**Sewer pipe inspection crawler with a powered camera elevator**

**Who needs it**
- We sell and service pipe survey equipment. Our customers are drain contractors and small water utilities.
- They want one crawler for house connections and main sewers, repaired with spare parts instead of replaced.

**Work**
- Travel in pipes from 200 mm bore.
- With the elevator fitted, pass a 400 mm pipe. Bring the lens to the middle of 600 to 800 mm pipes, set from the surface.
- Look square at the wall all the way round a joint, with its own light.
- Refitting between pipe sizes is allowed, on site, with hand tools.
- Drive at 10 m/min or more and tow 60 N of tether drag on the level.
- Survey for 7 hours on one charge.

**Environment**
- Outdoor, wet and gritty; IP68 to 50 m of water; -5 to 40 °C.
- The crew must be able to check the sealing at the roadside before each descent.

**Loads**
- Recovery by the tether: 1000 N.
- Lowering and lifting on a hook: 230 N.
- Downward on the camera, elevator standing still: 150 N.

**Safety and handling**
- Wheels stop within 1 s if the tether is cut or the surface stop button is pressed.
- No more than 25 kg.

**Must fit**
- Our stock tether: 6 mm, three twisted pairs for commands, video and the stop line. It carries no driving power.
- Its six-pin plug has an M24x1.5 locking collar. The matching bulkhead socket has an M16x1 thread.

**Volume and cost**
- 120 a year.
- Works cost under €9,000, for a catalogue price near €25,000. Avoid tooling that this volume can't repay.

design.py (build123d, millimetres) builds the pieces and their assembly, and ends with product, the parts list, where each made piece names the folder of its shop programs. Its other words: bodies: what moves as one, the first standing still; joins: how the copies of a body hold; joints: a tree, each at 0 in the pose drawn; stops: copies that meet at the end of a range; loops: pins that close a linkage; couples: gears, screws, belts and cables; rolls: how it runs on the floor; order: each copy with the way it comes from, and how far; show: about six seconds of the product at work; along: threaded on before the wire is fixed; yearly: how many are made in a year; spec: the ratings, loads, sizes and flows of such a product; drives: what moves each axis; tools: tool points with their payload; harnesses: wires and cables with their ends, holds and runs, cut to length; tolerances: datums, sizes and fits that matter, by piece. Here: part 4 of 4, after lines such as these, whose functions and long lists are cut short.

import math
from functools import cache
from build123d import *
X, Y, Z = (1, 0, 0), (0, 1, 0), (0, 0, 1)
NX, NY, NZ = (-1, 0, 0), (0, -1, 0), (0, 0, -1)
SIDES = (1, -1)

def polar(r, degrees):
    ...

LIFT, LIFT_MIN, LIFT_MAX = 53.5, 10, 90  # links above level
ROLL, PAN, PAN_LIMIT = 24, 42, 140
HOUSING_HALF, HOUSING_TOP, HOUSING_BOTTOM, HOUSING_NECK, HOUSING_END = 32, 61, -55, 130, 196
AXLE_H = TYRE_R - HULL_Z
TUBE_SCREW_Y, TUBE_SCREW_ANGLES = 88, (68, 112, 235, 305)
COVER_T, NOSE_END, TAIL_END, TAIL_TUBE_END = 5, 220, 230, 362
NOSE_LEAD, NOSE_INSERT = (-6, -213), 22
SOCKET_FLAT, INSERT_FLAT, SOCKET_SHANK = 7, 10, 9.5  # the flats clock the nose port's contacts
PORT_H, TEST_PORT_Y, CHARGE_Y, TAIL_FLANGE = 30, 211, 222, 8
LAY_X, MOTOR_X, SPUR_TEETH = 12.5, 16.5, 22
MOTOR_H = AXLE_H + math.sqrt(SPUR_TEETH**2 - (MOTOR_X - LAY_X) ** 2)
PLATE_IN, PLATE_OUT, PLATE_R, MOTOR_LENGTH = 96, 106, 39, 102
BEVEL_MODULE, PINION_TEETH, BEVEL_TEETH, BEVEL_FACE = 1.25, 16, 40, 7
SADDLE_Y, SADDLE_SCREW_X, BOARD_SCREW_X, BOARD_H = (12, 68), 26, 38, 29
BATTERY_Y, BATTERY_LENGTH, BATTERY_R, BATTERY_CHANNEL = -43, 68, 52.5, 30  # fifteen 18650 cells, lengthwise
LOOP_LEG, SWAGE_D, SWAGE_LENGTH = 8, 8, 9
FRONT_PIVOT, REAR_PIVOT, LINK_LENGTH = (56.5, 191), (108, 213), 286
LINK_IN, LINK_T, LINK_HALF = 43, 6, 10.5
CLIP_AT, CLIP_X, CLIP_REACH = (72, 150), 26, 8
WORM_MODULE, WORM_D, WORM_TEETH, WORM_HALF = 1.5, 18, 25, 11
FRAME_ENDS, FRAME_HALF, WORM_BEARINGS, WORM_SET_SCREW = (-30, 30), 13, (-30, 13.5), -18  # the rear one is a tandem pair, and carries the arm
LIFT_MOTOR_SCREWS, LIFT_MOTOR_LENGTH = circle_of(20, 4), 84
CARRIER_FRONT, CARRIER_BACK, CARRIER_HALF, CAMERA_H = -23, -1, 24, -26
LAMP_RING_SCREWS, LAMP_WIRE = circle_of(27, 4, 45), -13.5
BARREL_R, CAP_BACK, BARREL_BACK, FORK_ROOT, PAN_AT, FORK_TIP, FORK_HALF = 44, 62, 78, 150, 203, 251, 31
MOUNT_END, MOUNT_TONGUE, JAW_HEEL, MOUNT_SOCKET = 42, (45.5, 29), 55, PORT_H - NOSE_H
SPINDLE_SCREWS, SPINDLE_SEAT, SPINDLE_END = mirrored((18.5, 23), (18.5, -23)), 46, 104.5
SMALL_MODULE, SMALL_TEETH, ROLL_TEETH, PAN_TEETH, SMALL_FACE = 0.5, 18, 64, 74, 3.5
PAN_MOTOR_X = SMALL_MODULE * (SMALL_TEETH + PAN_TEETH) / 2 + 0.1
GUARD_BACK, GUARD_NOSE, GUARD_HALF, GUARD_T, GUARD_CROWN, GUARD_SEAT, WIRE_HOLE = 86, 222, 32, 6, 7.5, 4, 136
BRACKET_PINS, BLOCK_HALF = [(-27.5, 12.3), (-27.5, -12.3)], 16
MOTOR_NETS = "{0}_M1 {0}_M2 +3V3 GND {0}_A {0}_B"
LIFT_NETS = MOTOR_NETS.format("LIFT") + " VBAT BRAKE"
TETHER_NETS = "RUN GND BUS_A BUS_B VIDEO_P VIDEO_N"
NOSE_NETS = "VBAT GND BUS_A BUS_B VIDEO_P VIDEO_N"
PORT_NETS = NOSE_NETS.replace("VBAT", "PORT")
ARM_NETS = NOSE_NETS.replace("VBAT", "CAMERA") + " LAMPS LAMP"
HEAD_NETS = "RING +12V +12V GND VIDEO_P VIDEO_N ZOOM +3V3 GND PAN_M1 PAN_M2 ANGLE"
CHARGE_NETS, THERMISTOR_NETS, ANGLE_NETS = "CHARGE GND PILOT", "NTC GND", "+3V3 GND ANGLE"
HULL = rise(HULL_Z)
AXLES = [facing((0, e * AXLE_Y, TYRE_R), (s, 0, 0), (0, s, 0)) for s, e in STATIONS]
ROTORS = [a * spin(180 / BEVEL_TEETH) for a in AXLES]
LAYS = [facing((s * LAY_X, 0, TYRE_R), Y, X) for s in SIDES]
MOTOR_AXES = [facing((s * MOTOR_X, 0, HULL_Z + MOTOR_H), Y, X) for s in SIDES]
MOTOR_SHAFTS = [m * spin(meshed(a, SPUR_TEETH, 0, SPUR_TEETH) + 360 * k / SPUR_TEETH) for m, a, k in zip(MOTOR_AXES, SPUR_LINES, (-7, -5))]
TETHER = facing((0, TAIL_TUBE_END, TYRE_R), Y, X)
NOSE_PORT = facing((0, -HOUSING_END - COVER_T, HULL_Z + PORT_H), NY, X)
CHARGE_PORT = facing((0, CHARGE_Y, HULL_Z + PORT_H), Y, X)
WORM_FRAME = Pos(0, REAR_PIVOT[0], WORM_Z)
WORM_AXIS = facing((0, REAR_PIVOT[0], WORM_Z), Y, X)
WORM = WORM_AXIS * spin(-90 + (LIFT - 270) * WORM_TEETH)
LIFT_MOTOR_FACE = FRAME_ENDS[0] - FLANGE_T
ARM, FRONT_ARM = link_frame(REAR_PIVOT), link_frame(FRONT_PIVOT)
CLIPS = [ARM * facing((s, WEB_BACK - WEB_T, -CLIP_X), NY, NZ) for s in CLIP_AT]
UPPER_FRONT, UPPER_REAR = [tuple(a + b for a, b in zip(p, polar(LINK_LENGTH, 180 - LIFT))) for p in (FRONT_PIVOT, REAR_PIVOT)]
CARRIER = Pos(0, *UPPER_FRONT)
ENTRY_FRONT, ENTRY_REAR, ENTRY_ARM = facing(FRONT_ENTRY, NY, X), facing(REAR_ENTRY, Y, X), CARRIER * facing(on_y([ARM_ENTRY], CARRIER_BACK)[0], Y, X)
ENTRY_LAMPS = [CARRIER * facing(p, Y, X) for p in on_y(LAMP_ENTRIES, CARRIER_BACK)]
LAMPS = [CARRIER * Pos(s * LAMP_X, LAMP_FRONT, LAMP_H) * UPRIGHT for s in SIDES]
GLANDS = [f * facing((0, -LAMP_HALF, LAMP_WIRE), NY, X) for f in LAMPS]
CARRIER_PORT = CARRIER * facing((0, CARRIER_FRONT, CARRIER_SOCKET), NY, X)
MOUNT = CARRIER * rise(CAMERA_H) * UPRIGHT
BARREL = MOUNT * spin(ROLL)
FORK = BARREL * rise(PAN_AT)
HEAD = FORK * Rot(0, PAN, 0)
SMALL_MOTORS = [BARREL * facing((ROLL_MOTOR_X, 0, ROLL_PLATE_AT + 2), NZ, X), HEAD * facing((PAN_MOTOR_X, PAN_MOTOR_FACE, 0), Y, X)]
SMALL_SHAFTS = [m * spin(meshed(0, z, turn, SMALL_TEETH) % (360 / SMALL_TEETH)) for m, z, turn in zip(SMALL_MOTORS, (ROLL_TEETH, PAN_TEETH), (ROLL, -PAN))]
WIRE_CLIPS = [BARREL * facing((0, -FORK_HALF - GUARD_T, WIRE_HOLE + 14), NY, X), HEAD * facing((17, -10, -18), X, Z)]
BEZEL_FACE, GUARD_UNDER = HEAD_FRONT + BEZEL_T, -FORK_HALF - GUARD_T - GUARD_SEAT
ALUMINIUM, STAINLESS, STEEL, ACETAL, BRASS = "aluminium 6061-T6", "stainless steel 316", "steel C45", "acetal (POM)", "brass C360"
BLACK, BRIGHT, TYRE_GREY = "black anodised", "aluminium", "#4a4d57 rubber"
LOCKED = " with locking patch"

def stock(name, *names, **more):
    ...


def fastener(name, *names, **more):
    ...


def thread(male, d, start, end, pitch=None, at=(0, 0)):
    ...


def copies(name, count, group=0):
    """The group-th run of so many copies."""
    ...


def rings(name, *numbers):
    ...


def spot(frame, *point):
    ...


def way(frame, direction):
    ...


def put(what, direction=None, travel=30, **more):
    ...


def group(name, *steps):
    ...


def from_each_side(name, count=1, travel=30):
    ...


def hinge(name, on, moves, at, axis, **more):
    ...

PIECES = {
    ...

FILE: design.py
    **stock("angular contact ball bearings 708 AC/DT, matched tandem pair, 8x22x14", "Worm thrust bearing inner", "Worm thrust bearing outer", finish="steel", material="bearing steel 100Cr6"),
    **stock("BEARING 6804", "Roll bearing inner", "Roll bearing outer"),
    **stock("internal circlip DIN 472 28x1.2", "Axle circlip", finish="blackened steel", material="spring steel", flexible=True),
    **stock("spiral retaining ring without lugs, 2.4 x 1.14, for a DIN 472 32 groove", "Roll circlip", finish="blackened steel", material="spring steel", flexible=True),
    **stock("external circlip DIN 471 16x1", "Roll gear circlip", finish="blackened steel", material="spring steel", flexible=True),
    **stock("external circlip DIN 471 8x0.8", "Pan gear circlip", finish="blackened steel", material="spring steel", flexible=True),
    **{name: {"bought": f"rotary lip seal {size}, NBR, pressure type for 10 bar", "finish": "black rubber", "material": "rubber NBR"}
       for name, size in (("Lift shaft seal", "15x24x5"), ("Pan seal", "12x22x4"), ("Roll seal", "25x32x4"))},
    **stock("V-ring VA-25, NBR", "Pan V-ring", finish="black rubber", material="rubber NBR"),
    **stock("V-ring VA-35, NBR", "Roll V-ring", finish="black rubber", material="rubber NBR"),
    **stock("ORING 109x2.5", "Tube seal"),
    **stock("ORING 52.5x2", "Can seal", "Barrel seal"),
    **stock("ORING 39.5x1.5", "Pan cap seal"),
    **stock("ORING 22.5x2", "Tail seal"),
    **stock("ORING 19.5x1.5", "Lamp seal"),
    **stock("ORING 14x2", "Guard rail seal"),
    **stock("ORING 11.5x1.5", "Trunnion seal"),
    **stock("push-in rubber grommet for a 10 mm hole", "Grommet", finish="black rubber", material="rubber NBR"),
    **{name: {"bought": f"NBR sealing cord, 2 mm, endless, {length} long", "finish": "black rubber", "material": "rubber NBR"}
       for name, length in (("Tunnel seal", 146), ("Port seal", 123), ("Tray seal", 650), ("Guard cover seal", 202), ("Bezel seal", 223), ("Spindle seal", 187), ("Carrier lid seal", 157))},
    **stock("aluminium spacer 3.2x6x3", "Lift board spacer", finish=BRIGHT, material=ALUMINIUM),
    **stock("aluminium spacer 3.2x6x8", "Camera board spacer", finish=BRIGHT, material=ALUMINIUM),
    **stock("aluminium spacer 3.2x6x12", "Roll plate spacer", finish=BRIGHT, material=ALUMINIUM),
    **stock("NYLON M2", "LED board washer"),
    **fastener("wide washer 4.3x16x1.5", "Tie rod washer"),
    **stock("spring pin ISO 8752 3x16", "Lay shaft pin", finish="blackened steel", material="spring steel"),
    **stock("spring pin ISO 8752 3x20", "Axle pin", finish="blackened steel", material="spring steel"),
    **stock("ISO2338 2x6", "Head bracket pin"),
    **fastener("spring pin ISO 8752 3x8", "Pan stop pin", "Tray pin", "Wheel bush pin", "Mount pin"),
    **{name: {"bought": f"tolerance ring {size}, slipping at {torque} N m", "finish": "stainless steel", "material": "stainless spring steel 301", "grams": grams, "flexible": True}
       for name, size, torque, grams in (("Roll clutch ring", "AN 16x5, light", 0.9, 0.3), ("Pan clutch ring", "AN 8x3.5, light", 1, 0.1))},
    **fastener("ISO10511 M3", "Clip nut"),
    **fastener("ISO10511 M4", "Web nut"),
    **fastener("ISO7040 M6", "Pivot nut"),
    **stock("ISO4026 M2x3" + LOCKED, "Camera pinion set screw"),
    **stock("ISO4026 M4x4" + LOCKED, "Motor gear set screw", "Worm set screw"),
    **fastener("countersunk screw ISO 7046 M1.6x4" + LOCKED, "Camera motor screw", threads=[thread(True, 1.6, -0.7, -4)]),
    **fastener("countersunk screw ISO 7046 M2x4", "Lens plate screw", threads=[thread(True, 2, -0.9, -4)]),
    **fastener("countersunk screw ISO 7046 M2x5" + LOCKED, "Pan cap screw", threads=[thread(True, 2, -0.9, -5)]),
    **fastener("countersunk screw ISO 7046 M2x8" + LOCKED, "Lift motor screw", threads=[thread(True, 2, -0.9, -8)]),
    **fastener("ISO10642 M3x10" + LOCKED, "Can screw", "Carrier lid screw"),
    **fastener("ISO10642 M3x16" + LOCKED, "Drive motor screw"),
    **fastener("ISO10642 M4x12", "Tube screw", "Nose cover screw"),
    **fastener("ISO10642 M4x16" + LOCKED, "Keel screw"),
    **fastener("ISO4762 M2x5", "LED board screw"),
    **fastener("ISO4762 M2x6", "Lamp ring screw", "Angle sensor screw"),
    **fastener("ISO4762 M2x8", "Zoom camera screw"),
    **fastener("ISO4762 M2.5x8" + LOCKED, "Motor flange screw"),
    **fastener("ISO4762 M3x8", "Main board screw"),
    **fastener("ISO4762 M3x10" + LOCKED, "Lift board screw", "Worm frame screw"),
    **fastener("ISO4762 M3x12", "Barrel cap screw"),
    **fastener("ISO4762 M3x16" + LOCKED, "Motor plate screw", "Saddle screw", "Lamp screw"),
    **fastener("ISO4762 M3x30", "Camera board screw"),
    **fastener("ISO4762 M4x12" + LOCKED, "Spindle screw"),
    **fastener("ISO4762 M4x16", "Tail screw"),
    **fastener("ISO4762 M4x25", "Tray screw"),
    **fastener("ISO4762 M5x16" + LOCKED, "Tail tube screw"),
    **fastener("ISO4762 M5x25", "Mount screw"),
    **stock("ISO7380 M3x4", "Clamp face screw", finish="brass"),
    **fastener("ISO7380 M3x6" + LOCKED, "Retainer screw", "Guide plate screw", "Mount flank screw"),
    **fastener("ISO7380 M3x8" + LOCKED, "Head bracket screw", "Trunnion screw"),
    **fastener("ISO7380 M3x10", "Side plate small screw", "Wear plate screw", "Clip screw", "Guard screw"),
    **fastener("ISO7380 M3x12" + LOCKED, "Clamp foot screw", "Bezel screw"),
    **fastener("ISO7380 M3x16", "Guard long screw"),
    **fastener("ISO7380 M4x4", "Link blanking screw", "Cheek blanking screw", "Housing blanking screw"),
    **fastener("ISO7380 M4x10", "Brow screw", "Side plate screw", "Cheek screw", "Arm pad screw"),
    **fastener("ISO7380 M4x12", "Elevator cover screw"),
    **fastener("ISO7380 M4x12" + LOCKED, "Link hub screw"),
    **fastener("ISO7380 M4x16", "Web screw"),
    **fastener("ISO7380 M4x16" + LOCKED, "Clamp screw", "Tie rod screw"),
    **fastener("ISO7380 M5x12", "Lug screw"),
    **fastener("ISO7380 M5x16", "Nose plug screw"),
    **fastener("ISO7380 M5x16" + LOCKED, "Lift shaft screw"),
    **fastener("ISO7380 M6x16" + LOCKED, "Rim screw"),
}

HANDS = ("left", "right")
WHEEL_NAMES = [f"{hand} {end} wheel" for hand in HANDS for end in ("front", "rear")]
# The magnetic coupling is synchronous: axle and wheel turn as one, up to its 6 N m.
WHEEL_PARTS = {"Axle": 1, "Bevel gear": 1, "Axle pin": 1, "Rotor cup": 1, "Inner magnet ring": 1, "Axle bearing inner": 2, "Axle inner spacer": 1, "Outer magnet ring": 1,
               "Wheel hub": 1, "Wheel bush": 2, "Wheel bush pin": 2, "Wheel wiper": 2, "Small tyre": 1, "Rim": 1, "Large tyre": 1, "Rim screw": 4}


def kit(counts, number=0):
    return [c for name, count in counts.items() for c in copies(name, count, number)]


BODIES = {
    "hull": ["Hull tube-1"],
    **{name: kit(WHEEL_PARTS, k) for k, name in enumerate(WHEEL_NAMES)},
    **{f"{hand} lay shaft": kit({"Lay shaft": 1, "Lay gear": 1, "Bevel pinion": 2, "Lay shaft pin": 3, "Lay bearing inner": 3}, k) for k, hand in enumerate(HANDS)},
    **{f"{hand} motor shaft": kit({"Drive motor shaft": 1, "Motor gear": 1, "Motor gear set screw": 1}, k) for k, hand in enumerate(HANDS)},
    "worm": kit({"Worm": 1, "Lift motor shaft": 1, "Worm set screw": 1, "Worm bearing inner": 1, "Worm thrust bearing inner": 1}),
    # The clutch rings hold the roll and pan gears against their motors' peak, and slip when the camera is knocked.
    "arm": kit({"Rear link": 2, "Lift shaft": 1, "Worm wheel": 1, "Lift key": 1, "Lift shaft magnet": 1, "Link hub": 2, "Link hub screw": 8, "Lift shaft screw": 2, "Arm web": 1, "Web screw": 4, "Web nut": 4,
                "Arm pad": 1, "Arm pad screw": 2, "Cable clip": 2, "Clip screw": 2, "Clip nut": 2, "Link blanking screw": 2}) + copies("Pivot bush", 2, 2),
    "front links": kit({"Front link": 2, "Tie rod": 1, "Tie rod screw": 2, "Tie rod washer": 2, "Pivot bush": 4}),
    "carrier": kit({"Camera carrier": 1, "Lamp deck": 1, "Carrier cheek": 2, "Cheek screw": 8, "Cheek blanking screw": 6, "Mount guide plate": 2, "Guide plate screw": 4, "Pivot nut": 4,
                    "Lamp penetrator": 2, "Lamp plug": 2, "Lamp window": 2, "Lamp seal": 2, "Lamp housing": 2, "Lamp gland": 2, "Lamp LED module": 2, "Lamp lens": 2, "Lamp ring": 2, "Lamp ring screw": 8, "Lamp screw": 4,
                    "Carrier lid": 1, "Carrier lid seal": 1, "Carrier lid screw": 4, "Carrier socket": 1, "Camera insert": 1, "Mount pin": 2, "Mount jaw": 2, "Roll sleeve": 1,
                    "Camera mount": 1, "Mount screw": 4, "Roll spindle": 1, "Spindle seal": 1, "Spindle screw": 4, "Roll gear": 1, "Roll nut": 1, "Roll clutch ring": 1,
                    "Roll gear circlip": 1, "Mount flank screw": 4, "Slip ring stator": 1, "Roll bearing inner": 2}) + ["Carrier connector-1", "Cable plug-3", "Nose socket nut-2", "Test valve-2", "Test valve-3", "Test valve-4"] + copies("Pivot screw", 6)[2:] + copies("Pivot washer", 6)[2:],
    "barrel": kit({"Camera barrel": 1, "Barrel cap": 1, "Barrel seal": 1, "Barrel cap screw": 4, "Roll bearing outer": 2, "Roll spacer": 1, "Roll circlip": 1, "Roll seal": 1, "Roll V-ring": 1, "Slip ring rotor": 1,
                   "Roll motor plate": 1, "Roll plate spacer": 3, "Camera board spacer": 3, "Camera board": 1, "Camera board screw": 3, "Camera motor": 1, "Camera motor screw": 2, "Wire clip": 1,
                   "Guard rail": 1, "Guard rail seal": 1, "Guard cover": 1, "Guard cover seal": 1, "Guard long screw": 4, "Guard screw": 6, "Pan stop pin": 1,
                   "Upper trunnion": 1, "Pan magnet": 1, "Trunnion screw": 2, "Lower trunnion": 1, "Trunnion seal": 1, "Grommet": 1, "Pan gear": 1, "Pan clutch ring": 1, "Pan gear circlip": 1, "Pan bearing inner": 2}),
    "head": kit({"Camera head": 1, "Pan bearing outer": 2, "Pan seal": 2, "Head bracket": 1, "Head bracket screw": 2, "Zoom camera": 1, "Zoom camera screw": 2, "Bezel seal": 1, "Bezel": 1, "Bezel screw": 4,
                 "Camera window": 1, "LED window": 6, "Lens plate": 1, "Lens plate screw": 8, "LED board": 1, "LED board washer": 2, "LED board screw": 2, "Head bracket pin": 2, "Pan motor": 1, "Pan angle sensor": 1,
                 "Pan cap": 1, "Pan cap seal": 1, "Pan cap screw": 4, "Pan V-ring": 2}) + kit({"Camera motor screw": 2, "Wire clip": 1, "Small desiccant": 1}, 1) + ["Test plug-3"],
    **{name: [shaft] + kit({"Camera pinion": 1, "Camera pinion set screw": 1}, k) for k, (name, shaft) in enumerate((("roll pinion", "Camera motor shaft-1"), ("pan pinion", "Pan motor shaft-1")))},
}


def joined(how, name, count, to, sets=1):
    """So many copies joined to each copy of another piece."""
    return [[c, f"{to}-{k + 1}", how] for k in range(sets) for c in copies(name, count, k)]


# Bearing carriers and sleeves are set with retaining compound, which lets go when warmed.
JOINS = [
    *joined("press", "Axle pin", 1, "Axle", 4), *joined("press", "Axle pin", 1, "Bevel gear", 4), *joined("press", "Rotor cup", 1, "Axle", 4),
    *joined("press", "Axle bearing inner", 2, "Axle", 4), *joined("glue", "Bearing carrier", 1, "Barrier can", 4),
    *joined("glue", "Inner magnet ring", 1, "Rotor cup", 4), *joined("glue", "Outer magnet ring", 1, "Wheel hub", 4),
    *joined("press", "Wheel bush", 2, "Wheel hub", 4), *joined("glue", "Small tyre", 1, "Wheel hub", 4), *joined("overmould", "Large tyre", 1, "Rim", 4),
    *joined("glue", "Wear sleeve", 1, "Barrier can", 4), *joined("press", "Wheel bush pin", 2, "Wheel hub", 4), *joined("press", "Wheel wiper", 1, "Wheel bush", 8),
    *joined("press", "Lay shaft pin", 3, "Lay shaft", 2),
    *[[f"Lay shaft pin-{3 * k + j + 1}", wheel, "press"] for k in range(2) for j, wheel in enumerate((f"Bevel pinion-{2 * k + 1}", f"Lay gear-{k + 1}", f"Bevel pinion-{2 * k + 2}"))],
    *[[f"Lay bearing outer-{3 * k + j + 1}", seat, "press"] for k in range(2) for j, seat in enumerate(("Bearing plate-1", "Motor plate-1", "Tail block-1"))],
    *joined("glue", "Battery pad", 2, "Keel"), *joined("glue", "Battery buffer", 2, "Keel"), *joined("tie", "Battery strap", 1, "Battery"), *joined("tie", "Battery strap", 1, "Keel"),
    *joined("glue", "Desiccant", 1, "Keel"), *joined("glue", "Nose plug insert", 1, "Nose plug"),
    *joined("glue", "Tether boot", 1, "Tether plug"),  # moulded on by the tether's maker
    *joined("clamp", "Lowering loop", 1, "Loop clamp cap"), ["Wire clip-1", "Guard rail-1", "glue"], ["Wire clip-2", "Zoom camera-1", "glue"],
    *joined("press", "Worm bearing inner", 1, "Worm"), *joined("press", "Worm thrust bearing inner", 1, "Worm"), *joined("press", "Tray pin", 4, "Elevator tray"),
    *joined("press", "Lift shaft bush", 2, "Elevator cover"), *joined("press", "Lift shaft seal", 2, "Elevator cover"),
    *[[f"Pivot bush-{k + 1}", link, "press"] for k, link in enumerate(copies("Front link", 2) * 2 + copies("Rear link", 2))],
    *joined("glue", "Lamp LED module", 1, "Lamp housing", 2), *joined("glue", "Lamp lens", 1, "Lamp housing", 2),
    *joined("glue", "Lift shaft magnet", 1, "Lift shaft"), ["Small desiccant-1", "Elevator tray-1", "glue"], ["Small desiccant-2", "Zoom camera-1", "glue"],
    *joined("press", "Roll seal", 1, "Barrel cap"), *joined("press", "Roll clutch ring", 1, "Roll spindle"), *joined("press", "Roll clutch ring", 1, "Roll gear"),
    *joined("glue", "Slip ring stator", 1, "Roll spindle"), *joined("press", "Lower trunnion", 1, "Guard rail"), *joined("press", "Pan stop pin", 1, "Guard rail"), *joined("press", "Grommet", 1, "Guard rail"),
    *[[f"{name}-{n}", seat, "press"] for name in ("Pan bearing outer", "Pan seal", "Pan V-ring") for n, seat in enumerate(("Pan cap-1", "Camera head-1"), 1)],
    *joined("press", "Pan clutch ring", 1, "Upper trunnion"), *joined("press", "Pan clutch ring", 1, "Pan gear"),
    *joined("glue", "Camera window", 1, "Bezel"), *joined("glue", "LED window", 6, "Bezel"),
    *joined("glue", "Pan magnet", 1, "Upper trunnion"), *joined("glue", "Pan angle sensor", 1, "Zoom camera"), *joined("press", "Head bracket pin", 2, "Camera head"),
    *joined("glue", "Roll sleeve", 1, "Roll spindle"), *joined("press", "Roll V-ring", 1, "Barrel cap"), *joined("glue", "Camera insert", 1, "Camera mount"), *joined("press", "Mount pin", 2, "Camera mount"),
]


def axle_steps(k):
    n, out, back = k + 1, way(AXLES[k], Z), way(AXLES[k], NZ)
    return [
        group(f"rotor {n}", put(f"Axle-{n}"), put(f"Rotor cup-{n}", out), put(f"Inner magnet ring-{n}", out)),
        group(f"axle {n}", put(f"Bearing carrier-{n}"), put(rings("Axle", 2 * n), back), put([f"Axle spacer-{n}", f"Axle inner spacer-{n}"], back), put(rings("Axle", 2 * n - 1), back), put(f"Axle circlip-{n}", back),
              put(f"@rotor {n}", out, 45), put(f"Bevel gear-{n}", back), put(f"Axle pin-{n}", way(ROTORS[k], Y), 40), put(f"Barrier can-{n}", out, 45), put(f"Can seal-{n}", back)),
        put(f"@axle {n}", out, 50), put(copies("Can screw", 6, k), out),
    ]


def wheel_steps(k):
    n, out, back = k + 1, way(AXLES[k], Z), way(AXLES[k], NZ)
    return [
        group(f"small wheel {n}", put(f"Wheel hub-{n}"), put(f"Wheel bush pin-{2 * n - 1}", back), put(f"Wheel bush pin-{2 * n}", out), put(f"Wheel bush-{2 * n - 1}", back),
              put(f"Outer magnet ring-{n}", out, 40), put(f"Wheel bush-{2 * n}", out), put(f"Small tyre-{n}", back, 40), put(f"Wheel wiper-{2 * n - 1}", back), put(f"Wheel wiper-{2 * n}", out)),
        put(f"Wear sleeve-{n}", out, 40), put(f"Wheel thrust washer-{n}", out, 40),
        put(f"@small wheel {n}", out, 45), put(f"Wheel retainer-{n}", out), put(copies("Retainer screw", 4, k), out),
        group(f"large wheel {n}", put(f"Rim-{n}"), put(f"Large tyre-{n}", out, 60)), put(f"@large wheel {n}", out), put(copies("Rim screw", 4, k), out, 70),
    ]


def tube_screw_steps(k):
    return [put(c, (polar(1, a)[0], 0, polar(1, a)[1])) for c, a in zip(copies("Tube screw", 4, k), TUBE_SCREW_ANGLES)]


UP, DOWN, LENS_OUT, LENS_IN = way(BARREL, Y), way(BARREL, NY), way(HEAD, Z), way(HEAD, NZ)
# Gears, worm and seals are greased as they go in. The motor plate screws take a driver 250 long, the mount screws an angled key.
# The room behind each V-ring, and that between the two wipers of each wheel, is packed with grease. The roll nut is turned up until the bearings have no play, and set with thread lock.
# Each lamp's lead is pushed through its slack gland, soldered in front of the housing and drawn back with the module.
# Hull, elevator and camera are each pumped down to 700 mbar through their valves, and stay so in use.
# Lamps, nose plug and carrier are pumped down for the test through theirs. Each lamp's lens is glued at three spots only, so that the test reaches the window's seal.
# For pipes of 200 mm the elevator and the nose plug come off, and the same jaws and screws clamp the camera to the nose.
ORDER = [
    put("Drive housing-2"),
    *[group(f"lay shaft {n}", put(f"Lay shaft-{n}"), put(f"Lay gear-{n}", Y, 105), put(f"Bevel pinion-{2 * n}", Y), put([f"Lay shaft pin-{3 * n - 1}", f"Lay shaft pin-{3 * n}"], Z)) for n in (1, 2)],
    group("keel", put("Keel-1"), put(copies("Board saddle", 2), Z), put(copies("Saddle screw", 4), NZ), put(copies("Battery pad", 2) + copies("Battery buffer", 2) + ["Desiccant-1"], Z, 60)),
    group("chassis", put("Motor plate-1"), put(rings("Lay", 2, 5), Y), *[put([f"Drive motor-{n}", f"Drive motor shaft-{n}"], NY) for n in (1, 2)], put(copies("Drive motor screw", 8), Y),
          put("@keel", NZ, 70), put(copies("Keel screw", 2, 1), Y), put(copies("Motor gear", 2), Y), *[put(f"Motor gear set screw-{k + 1}", way(m, X)) for k, m in enumerate(MOTOR_SHAFTS)],
          put("@lay shaft 1", Y, 270), put("@lay shaft 2", Y, 270)),
    put("@chassis", NY, 130), put(copies("Motor plate screw", 4), NY, 110),
    group("bearing plate", put("Bearing plate-1"), put(rings("Lay", 1, 4), NY)), put("@bearing plate", NY, 55), put(copies("Keel screw", 2), NY, 45),
    put(["Bevel pinion-1", "Bevel pinion-3"], NY), put(["Lay shaft pin-1", "Lay shaft pin-4"], Z),
    group("tail", put("Tail block-1"), put(rings("Lay", 3, 6), NY), put(["Tunnel seal-2", "Port seal-2"], NY), put("Charge socket-1", Y), put("Charge cap-1", Y),
          group("tail tube", put("Tail tube-1"), put("Tail seal-1", NY)), put("@tail tube", Y), put(copies("Tail tube screw", 4), Y, 150), put("Tether socket-1", Y)),
    put("@tail", Y), put(copies("Tail screw", 4), Y, 45),
    put("Main board-1", Z), put(copies("Main board screw", 4), Z), put("Battery-1", Z, 60), put("Battery strap-1", in_place="tied"),
    group("tube", put("Hull tube-1"), put("Tube seal-1", NY), put("Tube seal-2", Y)), put("@tube", NY, 245), *tube_screw_steps(1),
    put("Drive housing-1", NY, 70), *tube_screw_steps(0),
    group("nose cover", put("Nose cover-1"), put(["Tunnel seal-1", "Port seal-1"], Y), put("Nose socket-1", NY), put("Nose socket nut-1", Y)), put("@nose cover", NY), put(copies("Nose cover screw", 4), NY),
    *[step for k in range(4) for step in axle_steps(k)], put(["Test plug-1"] + copies("Housing blanking screw", 4), Z),
    group("lift motor", put(["Lift motor-1", "Lift motor shaft-1"]), put("Motor flange-1", Y), put(copies("Lift motor screw", 4), Y)),
    group("worm", put("Worm-1"), put(rings("Worm", 1), NY), put(rings("Worm thrust", 1), Y), put("@lift motor", NY), put("Worm set screw-1", way(WORM, X))),
    group("lift drive", put("Worm frame-1"), put("@worm", NY, 65), put(copies("Motor flange screw", 4), NY, 100), put("Lift angle sensor-1", Z), put(copies("Angle sensor screw", 2), Z)),
    group("tray", put("Elevator tray-1"), put(copies("Tray pin", 4), Z), put("@lift drive", Z), put(copies("Worm frame screw", 4), Z), put(copies("Lift board spacer", 4) + ["Small desiccant-1"], Z), put("Lift board-1", Z),
          put(copies("Lift board screw", 4), Z), put("Cable penetrator-1", NY), put(["Cable penetrator-2", "Test plug-2"], Y), put("Tray seal-1", Z)),
    put("@tray", Z), put(copies("Tray screw", 2), Z, 45),
    group("lift shaft", put("Lift shaft-1"), put("Lift key-1", way(ARM, X)), put("Lift shaft magnet-1", way(ARM, Y))),
    # The far bush guides the shaft's end as its key slides into the wheel.
    group("elevator cover", put("Elevator cover-1"), put("Lift shaft bush-1", X), put("Worm wheel-1", NZ, 40), put("@lift shaft", NX, 85), put("Lift shaft bush-2", NX), *from_each_side("Lift shaft seal")),
    put("@elevator cover", Z), put(copies("Elevator cover screw", 8) + ["Brow screw-1"], Z, 50),
    *from_each_side("Side plate"), *from_each_side("Side plate screw", 3), *from_each_side("Side plate small screw", 3), *from_each_side("Lug screw", 2), *from_each_side("Wear plate"), *from_each_side("Wear plate screw", 2),
    put("Loop clamp base-1", Z), put(copies("Clamp foot screw", 4), Z), put("Lowering loop-1", Z), {"put": ["Loop clamp cap-1"], "path": [[0, 0, SWAGE_D / 2], [50, 0, 0]]},
    put(copies("Clamp screw", 2), Z), put(copies("Clamp face screw", 2), NY),
    *from_each_side("Link hub"),
    *[step for n, s in zip((1, 2), SIDES) for step in (
        group(f"rear link {n}", put(f"Rear link-{n}"), put([f"Pivot bush-{n + 4}", f"Link blanking screw-{n}"], (s, 0, 0))), put(f"@rear link {n}", (s, 0, 0)),
        put(copies("Link hub screw", 4, n - 1) + [f"Lift shaft screw-{n}"], (s, 0, 0)),
        group(f"front link {n}", put(f"Front link-{n}"), put(f"Pivot bush-{n}", (-s, 0, 0)), put(f"Pivot bush-{n + 2}", (s, 0, 0))),
        put(f"Pivot washer-{n}", (s, 0, 0)), put(f"@front link {n}", (s, 0, 0)), put(f"Pivot screw-{n}", (s, 0, 0)))],
    put("Tie rod-1", way(FRONT_ARM, NY)), put(copies("Tie rod washer", 2), way(FRONT_ARM, NY)), *from_each_side("Tie rod screw"),
    group("web", put("Arm web-1"), put(["Arm pad-1"] + copies("Cable clip", 2), way(ARM, NY)), put(copies("Clip screw", 2), way(ARM, NY)),
          put(copies("Arm pad screw", 2) + copies("Clip nut", 2), way(ARM, Y))),
    put("@web", way(ARM, Y)), *from_each_side("Web screw", 2), put(copies("Web nut", 2), NX, 10), put(copies("Web nut", 2, 1), X, 10),
    *[group(f"lamp {n}", put(f"Lamp housing-{n}"), put(f"Lamp gland-{n}", NZ), put(f"Test valve-{n + 1}", Y), put(f"Lamp LED module-{n}", NY), put(f"Lamp lens-{n}", NY),
            put(f"Lamp window-{n}", NY), put(f"Lamp seal-{n}", NY), put(f"Lamp ring-{n}", NY), put(copies("Lamp ring screw", 4, n - 1), NY)) for n in (1, 2)],
    group("lamps", put("Lamp deck-1"), put("@lamp 1", Z), put("@lamp 2", Z), put(copies("Lamp screw", 4), NZ)),
    group("carrier", put("Camera carrier-1"), put(["Carrier connector-1", "Test valve-4"] + copies("Lamp penetrator", 2), Y), *from_each_side("Mount guide plate"), *from_each_side("Guide plate screw", 2),
          *from_each_side("Carrier cheek"), put("@lamps", Z), put(copies("Lamp plug", 2), Y), *from_each_side("Cheek screw", 4), *from_each_side("Cheek blanking screw", 3),
          group("carrier lid", put("Carrier lid-1"), put("Carrier socket-1", NY), put(["Nose socket nut-2", "Carrier lid seal-1"], Y)), put("@carrier lid", NY), put(copies("Carrier lid screw", 4), NY)),
    put("@carrier", NY, 130),
    *[step for n, s in zip((1, 2), SIDES) for step in (
        put(f"Pivot washer-{n + 2}", NZ, 70), put(f"Pivot washer-{n + 4}", Z),
        put([f"Pivot screw-{n + 2}", f"Pivot screw-{n + 4}"], (s, 0, 0)), put([f"Pivot nut-{n}", f"Pivot nut-{n + 2}"], (-s, 0, 0), 8.5))],
    put(["Cable plug-2", "Cable plug-3"], Y, 10),
    group("roll joint", put("Barrel cap-1"), put(rings("Roll", 1), NY), put("Roll spacer-1", NY), put(rings("Roll", 2), NY), put("Roll circlip-1", NY), put(["Roll seal-1", "Roll V-ring-1"], Y), put("Barrel seal-1", NY),
          group("spindle", put("Roll spindle-1"), put("Roll sleeve-1", NY, 50)), put("@spindle", Y, 50), put("Roll nut-1", NY), put("Roll clutch ring-1", NY), put("Roll gear-1", NY), put("Roll gear circlip-1", NY),
          put(["Slip ring stator-1", "Slip ring rotor-1"], NY), put(copies("Roll plate spacer", 3), NY),
          group("roll motor", put("Roll motor plate-1"), put(["Camera motor-1", "Camera motor shaft-1"], NY), put(copies("Camera motor screw", 2), Y), put("Camera pinion-1", Y),
                put("Camera pinion set screw-1", way(SMALL_SHAFTS[0], X))),
          put("@roll motor", NY), put(copies("Camera board spacer", 3), NY), put("Camera board-1", NY), put(copies("Camera board screw", 3), NY, 50)),
    group("pan cartridge", put("Pan cap-1"), put(rings("Pan", 1), UP), put(["Pan seal-1", "Pan V-ring-1"], UP), put("Upper trunnion-1", UP),
          put("Pan clutch ring-1", DOWN), put("Pan gear-1", DOWN), put(["Pan gear circlip-1", "Pan magnet-1", "Pan cap seal-1"], DOWN)),
    group("trunnion", put("Lower trunnion-1"), put("Trunnion seal-1", DOWN)),
    group("guard", put("Guard rail-1"), put("@trunnion", UP), put(["Pan stop pin-1", "Guard rail seal-1"], UP), put(["Wire clip-1", "Grommet-1"], DOWN)),
    group("optics", put("Head bracket-1"), put(["Pan motor-1", "Pan motor shaft-1"], DOWN), put(copies("Camera motor screw", 2, 1), UP), put("Camera pinion-2", UP),
          put("Camera pinion set screw-2", way(SMALL_SHAFTS[1], X)), put("Zoom camera-1", LENS_IN, 40), put("Wire clip-2", way(HEAD, X)), put("Small desiccant-2", way(HEAD, NX)),
          put("Pan angle sensor-1", UP), put(copies("Zoom camera screw", 2), LENS_OUT)),
    group("bezel", put("Bezel-1"), put(["Camera window-1"] + copies("LED window", 6), LENS_OUT), put("Lens plate-1", LENS_OUT), put(copies("Lens plate screw", 8), LENS_OUT),
          put(copies("LED board washer", 2), LENS_IN), put("LED board-1", LENS_IN), put(copies("LED board screw", 2), LENS_IN)),
    group("head", put("Camera head-1"), put(rings("Pan", 2), DOWN), put(["Pan seal-2", "Pan V-ring-2"], DOWN), put("Test plug-3", LENS_IN), put(copies("Head bracket pin", 2), LENS_OUT),
          put("@optics", LENS_OUT, 75), put(copies("Head bracket screw", 2), LENS_OUT), put("@pan cartridge", UP), put(copies("Pan cap screw", 4), UP),
          put("Bezel seal-1", LENS_OUT), put("@bezel", LENS_OUT), put(copies("Bezel screw", 4), LENS_OUT)),
    group("mount", put("Camera mount-1"), put(["Camera insert-1"] + copies("Mount pin", 2), Y), put("Spindle seal-1", NY), *from_each_side("Mount flank screw", 2)),
    group("guard cover", put("Guard cover-1"), put("Guard cover seal-1", UP)),
    group("camera", put("Camera barrel-1"), put("@head", DOWN, 90), put(copies("Trunnion screw", 2), UP), put("@guard", DOWN), put("@roll joint", Y, 70), put(copies("Barrel cap screw", 4), Y),
          put("@guard cover", DOWN), put(copies("Guard long screw", 4) + copies("Guard screw", 6), DOWN), put("@mount", Y), put(copies("Spindle screw", 4), Y, 40)),
    put("@camera", NY),
    *[step for k, s in enumerate(SIDES) for step in (put(f"Mount jaw-{k + 1}", (0, 0, s), 8), put(copies("Mount screw", 2, k), path=[[0, -40, 0], [0, 0, s * 60]]))],
    group("nose plug", put("Nose plug-1"), put("Lead ferrule-1", Z), put("Test valve-1", X), put("Nose plug insert-1", Y)), put("@nose plug", NY), put(copies("Nose plug screw", 2), NY, 35), put("Cable plug-1", NY, 10),
    *[step for k in range(4) for step in wheel_steps(k)],
    group("tether end", put("Tether plug-1"), put("Tether boot-1", Y)), put("@tether end", Y),
]

# Rails
#   VBAT  18.5 V, 5 A: the battery, through the 7 A fuse and main switch of the main board.
#   RUN   18.5 V, 5 mA: from the surface controller through its stop button. Under 7 V the main switch is open, so a cut, crushed or wet tether stops the crawler too.
#   CHARGE  21.0 V, 3 A: a constant-current, constant-voltage charger for five cells, at the capped socket on the tail, through a 4 A fuse and a two-way switch. The crawler may be off.
#           The switch conducts only while the charger's plug feeds PILOT and the pack's thermistor reads 2 to 42 C; with the plug out the socket is dead.
#   PORT  18.5 V, 1.7 A: VBAT through a 2.5 A fuse to the nose port and the elevator.
#   CAMERA  18.5 V, 0.5 A: PORT through a 1 A fuse of the lift board to the carrier's port, which has the nose port's pins.
#   +12V  0.7 A each: the lift board's converter feeds LAMPS through a 1 A fuse; the camera board's feeds zoom camera, ring light, roll and pan.
#   +3V3  0.1 A: a regulator on each of the main, lift and camera boards, for controller, bus and encoders.
# Loads
#   Wheel motors and encoders: main board U2 and U3, held to 2.7 A (7.5 N m a side) and, on the large wheels, to 121 deg/s, by the motor leads. The inclinometer sits on that board.
#   Lift motor, encoder and brake: lift board U3, held to 0.47 A (20 N m), and Q2, by its lead. Lamps: lift board Q1, by arm cable, lamp tails and lamp leads.
#   Roll motor with encoder, and pan motor: camera board U2 and U3, held to 0.27 and 0.23 A (0.7 N m), by the roll motor lead and the head loom, which also feeds zoom camera and ring light.
#   The lift's angle sensor reads the shaft itself, by its lead to the lift board. The camera board's gravity sensor gives the roll.
#   The pan's angle sensor reads the fixed trunnion from the head, by the head loom, so a slipped clutch loses no angle.
#   The main, lift and camera boards each watch their room's vacuum, corrected for its temperature: a rise of 30 mbar warns of a leak, before the dive too.
#   RS-485 and balanced video run on twisted pairs from the tether through nose lead, arm cable and slip ring; each controller stops its motors after 0.5 s without commands.
SUPPLIES = ("PACK", "CHARGE", "PORT", "VBAT", "+12V", "CAMERA", "LAMPS")
COLOURS = {**dict.fromkeys(SUPPLIES, "red"), "+3V3": "orange", "GND": "black", "RUN": "brown", "LAMP": "brown", "RING": "brown", "BUS_A": "blue", "BUS_B": "green",
           "VIDEO_P": "yellow", "VIDEO_N": "white", "ZOOM": "pink", "ANGLE": "white", "BRAKE": "brown", "PILOT": "brown", "NTC": "white", "M1": "violet", "M2": "grey", "A": "blue", "B": "green"}


def cores(nets, amps):
    """Each net with its pin, its colour and its current at the rated load."""
    loaded = (*SUPPLIES, "GND", "LAMP", "RING", "M1", "M2")
    return [(n, str(k), COLOURS.get(n.split(">")[0]) or COLOURS[n.split("_")[1]], amps if n.endswith(loaded) else 0.02) for k, n in enumerate(nets.split(), 1)]


def socket(board, ref, **more):
    return {"board": f"{board} board-1", "ref": ref, **more}

def end(on, by, at, out, frame=Location(), row=X, **more):
    return {"on": on, "by": by, "at": spot(frame, *at), "out": way(frame, out), "row": way(frame, row), **more}


def taped(on, at, along, frame=Location()):
    return {"by": "tape", "on": on, "at": spot(frame, *at), "along": way(frame, along)}


def led(frame, *points):
    return [spot(frame, *p) for p in points]


def loom(name, after, a, b, via, nets, wire, amps, cover=None, **holds):
    return {"name": name, "after": after, "ends": {"a": a, "b": b}, "holds": holds, "runs": [{"via": ["a", *via, "b"], **({"cover": cover} if cover else {})}],
            "wires": [[net, f"a.{pin}", f"b.{pin}", f"{wire} {colour}", load] for net, pin, colour, load in cores(nets, amps)]}


def cable(name, after, a, b, via, nets, kind, d, amps, cover=None, **holds):
    return {"name": name, "after": after, "ends": {"a": a, "b": b}, "holds": holds, "runs": [{"via": ["a", *via, "b"], **({"cover": cover} if cover else {})}],
            "cables": [{"kind": kind, "d": d, "from": "a", "to": "b", "cores": [[net, pin, pin, colour, load] for net, pin, colour, load in cores(nets, amps)]}]}


HEAD_ENDS = ["ring.2", "ring.1", "zoom.1", "zoom.2", "zoom.3", "zoom.4", "zoom.5", "angle.1", "angle.2", "pan.1", "pan.2", "angle.3"]

HARNESSES = [
    loom("Battery lead", "Battery strap-1", end("Battery-1", "lead", (-12, BATTERY_Y + BATTERY_LENGTH / 2, 40), Y, HULL), socket("Main", "J1"), [33], "PACK GND", "AWG20 PTFE", 4.8),
    loom("Thermistor lead", "Battery strap-1", end("Battery-1", "lead", (-20, BATTERY_Y + BATTERY_LENGTH / 2, 44), Y, HULL), socket("Main", "J7"), [41], THERMISTOR_NETS, "AWG28 PTFE", 0.02),
    *[loom(f"{hand.title()} motor lead", "Main board-1", end(f"Drive motor-{n}", "lead", (s * MOTOR_X, PLATE_IN - MOTOR_LENGTH + 3, MOTOR_H + 15), Z, HULL),
           socket("Main", f"J{n + 1}", keyed="each lead reaches only its own socket"), [36], MOTOR_NETS.format(hand.upper()), "AWG24 PTFE", 2.1) for n, hand, s in zip((1, 2), HANDS, SIDES)],
    loom("Tail loom", "Main board-1", end("Tether socket-1", "lead", (0, 0, -10), NZ, TETHER), socket("Main", "J4", fitted_in_place=True),
         [295, *led(HULL, (0, 222, AXLE_H), (0, TEST_PORT_Y, -4), (0, TEST_PORT_Y, 22), (0, 202, PORT_H), (0, 125, PORT_H)), "plate", 55], TETHER_NETS, "AWG28 PTFE", 0.02, "twisted",
         plate=taped("Motor plate-1", (0, PLATE_IN + 2, 24.4), NY, HULL)),
    loom("Charge lead", "Main board-1", end("Charge socket-1", "lead", (-2, -2, -7), NZ, CHARGE_PORT), socket("Main", "J6", fitted_in_place=True),
         [146, *led(HULL, (-2, 125, PORT_H + 3), (-2, PLATE_IN, PORT_H + 3)), "edge", 44], CHARGE_NETS, "AWG22 PTFE", 3, "twisted", edge=taped("Main board-1", (-9, 72, BOARD_H + 4), NY, HULL)),
    loom("Nose loom", "Battery strap-1", socket("Main", "J5"), end("Nose socket-1", "Nano-Fit 2x3", (0, SOCKET_SHANK - COVER_T - HOUSING_END, PORT_H), Y, HULL),
         [64, "pack", 57, "plate", 139, *led(HULL, (0, -128, PORT_H), (-11, -140, PORT_H - 7), (11, -151, PORT_H - 7), (8, -161, PORT_H + 9))], PORT_NETS, "AWG24 PTFE", 2, "twisted",
         pack=taped("Battery-1", (0, BATTERY_Y, BATTERY_CHANNEL + 1.6), NY, HULL), plate=taped("Bearing plate-1", (4.8, -PLATE_IN - 2, 31), NY, HULL)),
    loom("Nose plug tails", "Lead ferrule-1", end("Nose plug insert-1", "solder", (1, -HOUSING_END - COVER_T - 7, PORT_H - 4), NY, HULL, pitch=1.2), end("Lead ferrule-1", "lead", (*NOSE_LEAD, 37), NZ, HULL),
         [66, *led(NOSE_PORT, *[(*polar(6.5, a), 10 + a / 100) for a in range(0, 450, 90)])], PORT_NETS, "0.25 mm2 PTFE", 1.7),  # the nose lead's own cores, long enough to solder outside the plug
    cable("Nose lead", "Cable plug-1", end("Lead ferrule-1", "mould", (*NOSE_LEAD, 51), Z, HULL), end("Cable plug-1", "mould", (0, 0, 15), Z, ENTRY_FRONT),
         [77, [-3, -209, 182], [15, -194, 184]], PORT_NETS, "3x2x0.25 twisted-pair grey silicone cable", 5.6, 1.7, "grey braid"),
    loom("Lift inlet", "Cable penetrator-1", end("Cable penetrator-1", "lead", (0, 0, -7), NZ, ENTRY_FRONT), socket("Lift", "J1", fitted_in_place=True),
         [80, [26, -123, 176], [20, -117, 185], [8, -113, 198]], "PORT>" + NOSE_NETS, "AWG24 PTFE", 1.7, "twisted"),
    loom("Lift motor lead", "Lift board-1", end("Lift motor-1", "lead", (4, -9, LIFT_MOTOR_FACE - LIFT_MOTOR_LENGTH), NZ, WORM_AXIS), socket("Lift", "J2"),
         [34], LIFT_NETS, "AWG28 PTFE", 0.47),
    loom("Lift sensor lead", "Lift board-1", end("Lift angle sensor-1", "lead", (-15, -10, FRAME_HALF + 1.5), NY, WORM_FRAME), socket("Lift", "J4"),
         [59, "wall", 70], ANGLE_NETS, "AWG28 PTFE", 0.02, "twisted", wall=taped("Elevator tray-1", (-20, 40, 195), NY)),
    loom("Lift outlet", "Cable penetrator-2", socket("Lift", "J3", fitted_in_place=True), end("Cable penetrator-2", "lead", (0, 0, -7), NZ, ENTRY_REAR, row=Y),
         [98, "wall", 58, "frame", 37], ARM_NETS, "AWG28 PTFE", 0.7, "twisted", wall=taped("Elevator tray-1", (19.5, 50, 193), Y),
         frame=taped("Elevator tray-1", (19.5, REAR_PIVOT[0], 196.5), Y)),
    cable("Arm cable", "Cable plug-3", end("Cable plug-2", "mould", (0, 0, 15), Z, ENTRY_REAR), end("Cable plug-3", "mould", (0, 0, 15), Z, ENTRY_ARM),
          [200, [22, 194, 212], [30, 156, 246], "lower", 79, "upper", 200, *led(CARRIER, (-8, 45, -12), (-14, 85, -20), (8, 118, -48))], ARM_NETS, "4x2x0.14 twisted-pair grey robot cable", 4.9, 0.7,
          **{name: {"by": f"Cable clip-{n}", "at": spot(c, CLIP_REACH, 0, 4), "along": way(ARM, X)} for n, (name, c) in enumerate(zip(("lower", "upper"), CLIPS), 1)}),
    *[cable(f"{hand.title()} lamp lead", f"Lamp LED module-{n}", end(f"Lamp LED module-{n}", "solder", (0, -8, LAMP_WIRE), NY, lamp, pitch=1.2), end(f"Lamp plug-{n}", "mould", (0, 0, 15), Z, entry),
            [14, "gland", 92, *led(entry, (0, -14, 36))], "LAMPS LAMP", "2x0.14 grey cable", 3, 0.35, gland={"by": f"Lamp gland-{n}", "at": spot(gland, 0, 0, 7), "along": list(NZ)})
      for n, hand, lamp, gland, entry in zip((1, 2), HANDS, LAMPS, GLANDS, ENTRY_LAMPS)],
    *[loom(f"{hand.title()} lamp tails", "Carrier connector-1", end("Carrier connector-1", "solder", (0, s * 2.5, -7), NZ, ENTRY_ARM, pitch=1.2), end(f"Lamp penetrator-{n}", "lead", (0, 0, -7), NZ, entry),
           [24], "LAMPS LAMP", "AWG28 PTFE", 0.35) for n, hand, s, entry in zip((1, 2), HANDS, SIDES, ENTRY_LAMPS)],
    loom("Camera feed", "Carrier connector-1", end("Carrier connector-1", "solder", (0, 0, -7), NZ, ENTRY_ARM, pitch=1.2), end("Carrier socket-1", "solder", (0, 0, -SOCKET_SHANK), NZ, CARRIER_PORT, pitch=1.2),
         [80, *led(CARRIER, (0, -15, -24), (-3, -14, -33), (-11, -15, -20), (-10, -11, -6), (-6, -6, 2))], "CAMERA>" + NOSE_NETS, "AWG28 PTFE", 0.5),
    loom("Slip ring inlet", "@roll joint", end("Camera insert-1", "PicoBlade 6", (0, MOUNT_SOCKET, 7 - CARRIER_FRONT), Z, MOUNT, fitted_in_place=True), end("Slip ring stator-1", "lead", (0, 0, SPINDLE_END - 20), NZ, MOUNT),
         [120, *led(MOUNT, (0, 16, 44), (0, 0, 36), (0, -20, 38), (0, -12, 45), (0, 0, 52))], NOSE_NETS, "AWG26 PTFE", 0.5),
    loom("Slip ring outlet", "Camera board-1", end("Slip ring rotor-1", "lead", (0, 0, SPINDLE_END + 3), Z, BARREL, row=Y), socket("Camera", "J1", fitted_in_place=True),
         [40, *led(BARREL, (0, 0, 122), (3, 0, 132))], NOSE_NETS, "AWG26 PTFE", 0.5),
    loom("Roll motor lead", "Camera board-1", end("Camera motor-1", "lead", (-1, -6, -30), NY, SMALL_MOTORS[0]), socket("Camera", "J2"), [21], MOTOR_NETS.format("ROLL"), "AWG30 PTFE", 0.13),
    {"name": "Head loom", "after": "Zoom camera screw-2",
     "ends": {"board": socket("Camera", "J3", fitted_in_place=True), "ring": socket("LED", "J1"), "zoom": end("Zoom camera-1", "JST SH 5", (17, 6, -20), X, HEAD, row=Z),
              "pan": end("Pan motor-1", "lead", (PAN_MOTOR_X + 1, -15, -6), NZ, HEAD), "angle": end("Pan angle sensor-1", "lead", (5, BLOCK_HALF + 2, -26), X, HEAD, row=Z)},
     "holds": {name: {"by": f"Wire clip-{n}", "at": spot(c, 0, 0, 2.3), "along": way(c, Y)} for n, (name, c) in enumerate(zip(("duct", "block"), WIRE_CLIPS), 1)},
     "runs": [["board", 140, *led(BARREL, (-10, -16, 130), (-21, -2, 134), (-14, 16, 138), (4, 20, 140), (10, 4, 140), (4, -12, 139), (0, -28, WIRE_HOLE)),  # a service loop: the roll joint is plugged outside the barrel
               "duct", 108, *led(FORK, (0, -40, -8), (0, -32, 0), (0, -23, 0)), *led(HEAD, (14, -19, -14)), "block", 30, "zoom"],
              ["block", 34, *led(HEAD, (24, -2, -18), (28, -10, -15)), "pan"],
              ["block", 46, *led(HEAD, (20, -1, -25), (20, 12, -27), (15, 17.8, -26)), "angle"],
              ["block", 100, *led(HEAD, (20, 1, -14), (19, -12, -9), (12, -17.5, 2), (-8, -17.5, 9), (6, -17.5, 15), (5, -18, 21)), "ring"]],
     "wires": [[net, f"board.{pin}", to, f"AWG30 PTFE {colour}", load] for (net, pin, colour, load), to in zip(cores(HEAD_NETS, 0.25), HEAD_ENDS)]},
    cable("Tether", "@tether end", end("Tether boot-1", "mould", (0, 0, 138), Z, TETHER), {"by": "open", "at": [584, 110, 3.2], "out": [-0.8, 0.6, 0]},
          [850, [25, 565, 70], [70, 590, 45], [125, 555, 22], [186, 485, 6], *[[x, y, 3.2] for x, y in ((264, 386), (358, 302), (428, 267), (484, 211), (528, 151))]],
          TETHER_NETS, "3x2x0.14 screened twisted-pair yellow aramid-reinforced PUR cable", 6, 0.02),
]

LIFT_RANGE = [LIFT_MIN - LIFT, LIFT_MAX - LIFT]
BEVEL_RATIO = BEVEL_TEETH / PINION_TEETH

product = {
    "name": "Sewer pipe inspection crawler robot with camera elevator",
    "yearly": 120,
    "pieces": PIECES,
    "bodies": BODIES,
    "joins": JOINS,
    "joints": [
        *[hinge(name, "hull", name, spot(axle, 0, 0, 47), X) for name, axle in zip(WHEEL_NAMES, AXLES)],
        *[hinge(f"{hand} lay shaft", "hull", f"{hand} lay shaft", spot(f, 0, 0, PLATE_OUT - 2), Y) for hand, f in zip(HANDS, LAYS)],
        *[hinge(f"{hand} motor shaft", "hull", f"{hand} motor shaft", spot(f, 0, 0, PLATE_IN), Y) for hand, f in zip(HANDS, MOTOR_AXES)],
        hinge("lift", "hull", "arm", (0, *REAR_PIVOT), NX, range=LIFT_RANGE),  # upright, its angle sensor stops it; 8 degrees further the carrier meets the tie rod
        hinge("worm", "hull", "worm", spot(WORM, 0, 0, 0), Y),
        hinge("level", "arm", "carrier", (0, *UPPER_REAR), X),
        hinge("front links", "hull", "front links", (LINK_IN + LINK_T / 2, *FRONT_PIVOT), NX),
        hinge("camera roll", "carrier", "barrel", spot(MOUNT, 0, 0, BARREL_BACK), NY),
        hinge("roll pinion", "barrel", "roll pinion", spot(SMALL_MOTORS[0], 0, 0, 0), NY),
        hinge("camera pan", "barrel", "head", spot(HEAD, 0, 0, 0), UP, range=[-PAN_LIMIT - PAN, PAN_LIMIT - PAN]),
        hinge("pan pinion", "head", "pan pinion", spot(SMALL_MOTORS[1], 0, 0, 0), UP),
    ],
    # Each left pivot of the links and the right one in line with it are listed as one hinge or loop
    "loops": [{"between": ["front links", "carrier"], "at": [LINK_IN + LINK_T / 2, *UPPER_FRONT], "axis": list(X)}],
    "couples": [
        *[c for k, (hand, s) in enumerate(zip(HANDS, SIDES)) for c in (
            {"follows": f"{hand} lay shaft", "drive": f"{hand} rear wheel", "ratio": -s * BEVEL_RATIO, "between": [f"Bevel pinion-{2 * k + 2}", f"Bevel gear-{2 * k + 2}"]},
            {"follows": f"{hand} front wheel", "drive": f"{hand} lay shaft", "ratio": -s / BEVEL_RATIO, "between": [f"Bevel gear-{2 * k + 1}", f"Bevel pinion-{2 * k + 1}"]},
            {"follows": f"{hand} motor shaft", "drive": f"{hand} lay shaft", "ratio": -1, "between": [f"Motor gear-{k + 1}", f"Lay gear-{k + 1}"]})],
        {"follows": "worm", "drive": "lift", "ratio": WORM_TEETH, "between": ["Worm-1", "Worm wheel-1"]},
        {"follows": "roll pinion", "drive": "camera roll", "ratio": ROLL_TEETH / SMALL_TEETH, "between": ["Camera pinion-1", "Roll gear-1"]},
        {"follows": "pan pinion", "drive": "camera pan", "ratio": PAN_TEETH / SMALL_TEETH, "between": ["Camera pinion-2", "Pan gear-1"]},
    ],
    "stops": [
        {"joint": "lift", "at": LIFT_RANGE[0], "between": ["Rear link-1", "Front link-1"]},
        *[{"joint": "camera pan", "at": s * PAN_LIMIT - PAN, "between": ["Camera head-1", "Pan stop pin-1"]} for s in SIDES],
    ],
    "drives": [
        *[{"joint": f"{hand} rear wheel", "by": [f"Drive motor-{n}", f"Drive motor shaft-{n}"], "rated": 6, "peak": 7.5, "speed": 194} for n, hand in enumerate(HANDS, 1)],
        {"joint": "lift", "by": ["Lift motor-1", "Lift motor shaft-1"], "rated": 15, "peak": 20, "speed": 6, "brake": True},
        {"joint": "camera roll", "by": ["Camera motor-1", "Camera motor shaft-1"], "rated": 0.35, "peak": 0.7, "speed": 30},
        {"joint": "camera pan", "by": ["Pan motor-1", "Pan motor shaft-1"], "rated": 0.3, "peak": 0.7, "speed": 30},
    ],
    "tools": [{"on": "Camera window-1", "at": spot(HEAD, 0, 0, BEZEL_FACE - 0.1), "payload_kg": 0}],
    "rolls": {"along": list(NY), "wheels": [[name, f"Large tyre-{n}"] for n, name in enumerate(WHEEL_NAMES, 1)]},
    "tolerances": {"Axle": {"features": [{"at": [8.02, 0, 62], "size": "js6"}]}, "Rotor cup": {"features": [{"at": [8, 0, 62], "size": "JS7"}]}},
    "harnesses": HARNESSES,
    "order": ORDER,
    "show": [
        {"move": {"lift": LIFT_RANGE[0], "camera pan": -PAN, "camera roll": -ROLL}, "seconds": 1.2},
        {"light": True, "seconds": 0.3},
        {"move": {"roll": 300}, "seconds": 1.5},
        {"move": {"lift": LIFT_RANGE[1]}, "seconds": 1.3},
        {"move": {"camera pan": 90 - PAN}, "seconds": 0.6},
        {"move": {"camera roll": 360 - ROLL}, "seconds": 1.8},
    ],
    # Watts and hours are those of a survey: 15 W for lamps, camera and boards, and 20 W for rolling on the level (2.5 N m a side) half of the time. At rated pull without a stop it takes 63 W and runs 3 h on the large wheels; on the small ones, without the two lamps, 85 W and 2.3 h.
    "spec": {"grams": 20000, "volts": 18.5, "watts": 25, "run_hours": 7, "ip": 68, "depth_m": 50, "use": "outdoor, wet", "celsius": [-5, 40],
             "loads": [{"on": "Lowering loop-1", "newtons": 230, "way": list(Z)}, {"on": "Tether plug-1", "newtons": 1000, "way": list(Y)},
                       {"on": "Camera barrel-1", "newtons": 150, "way": list(NZ)}]},
}
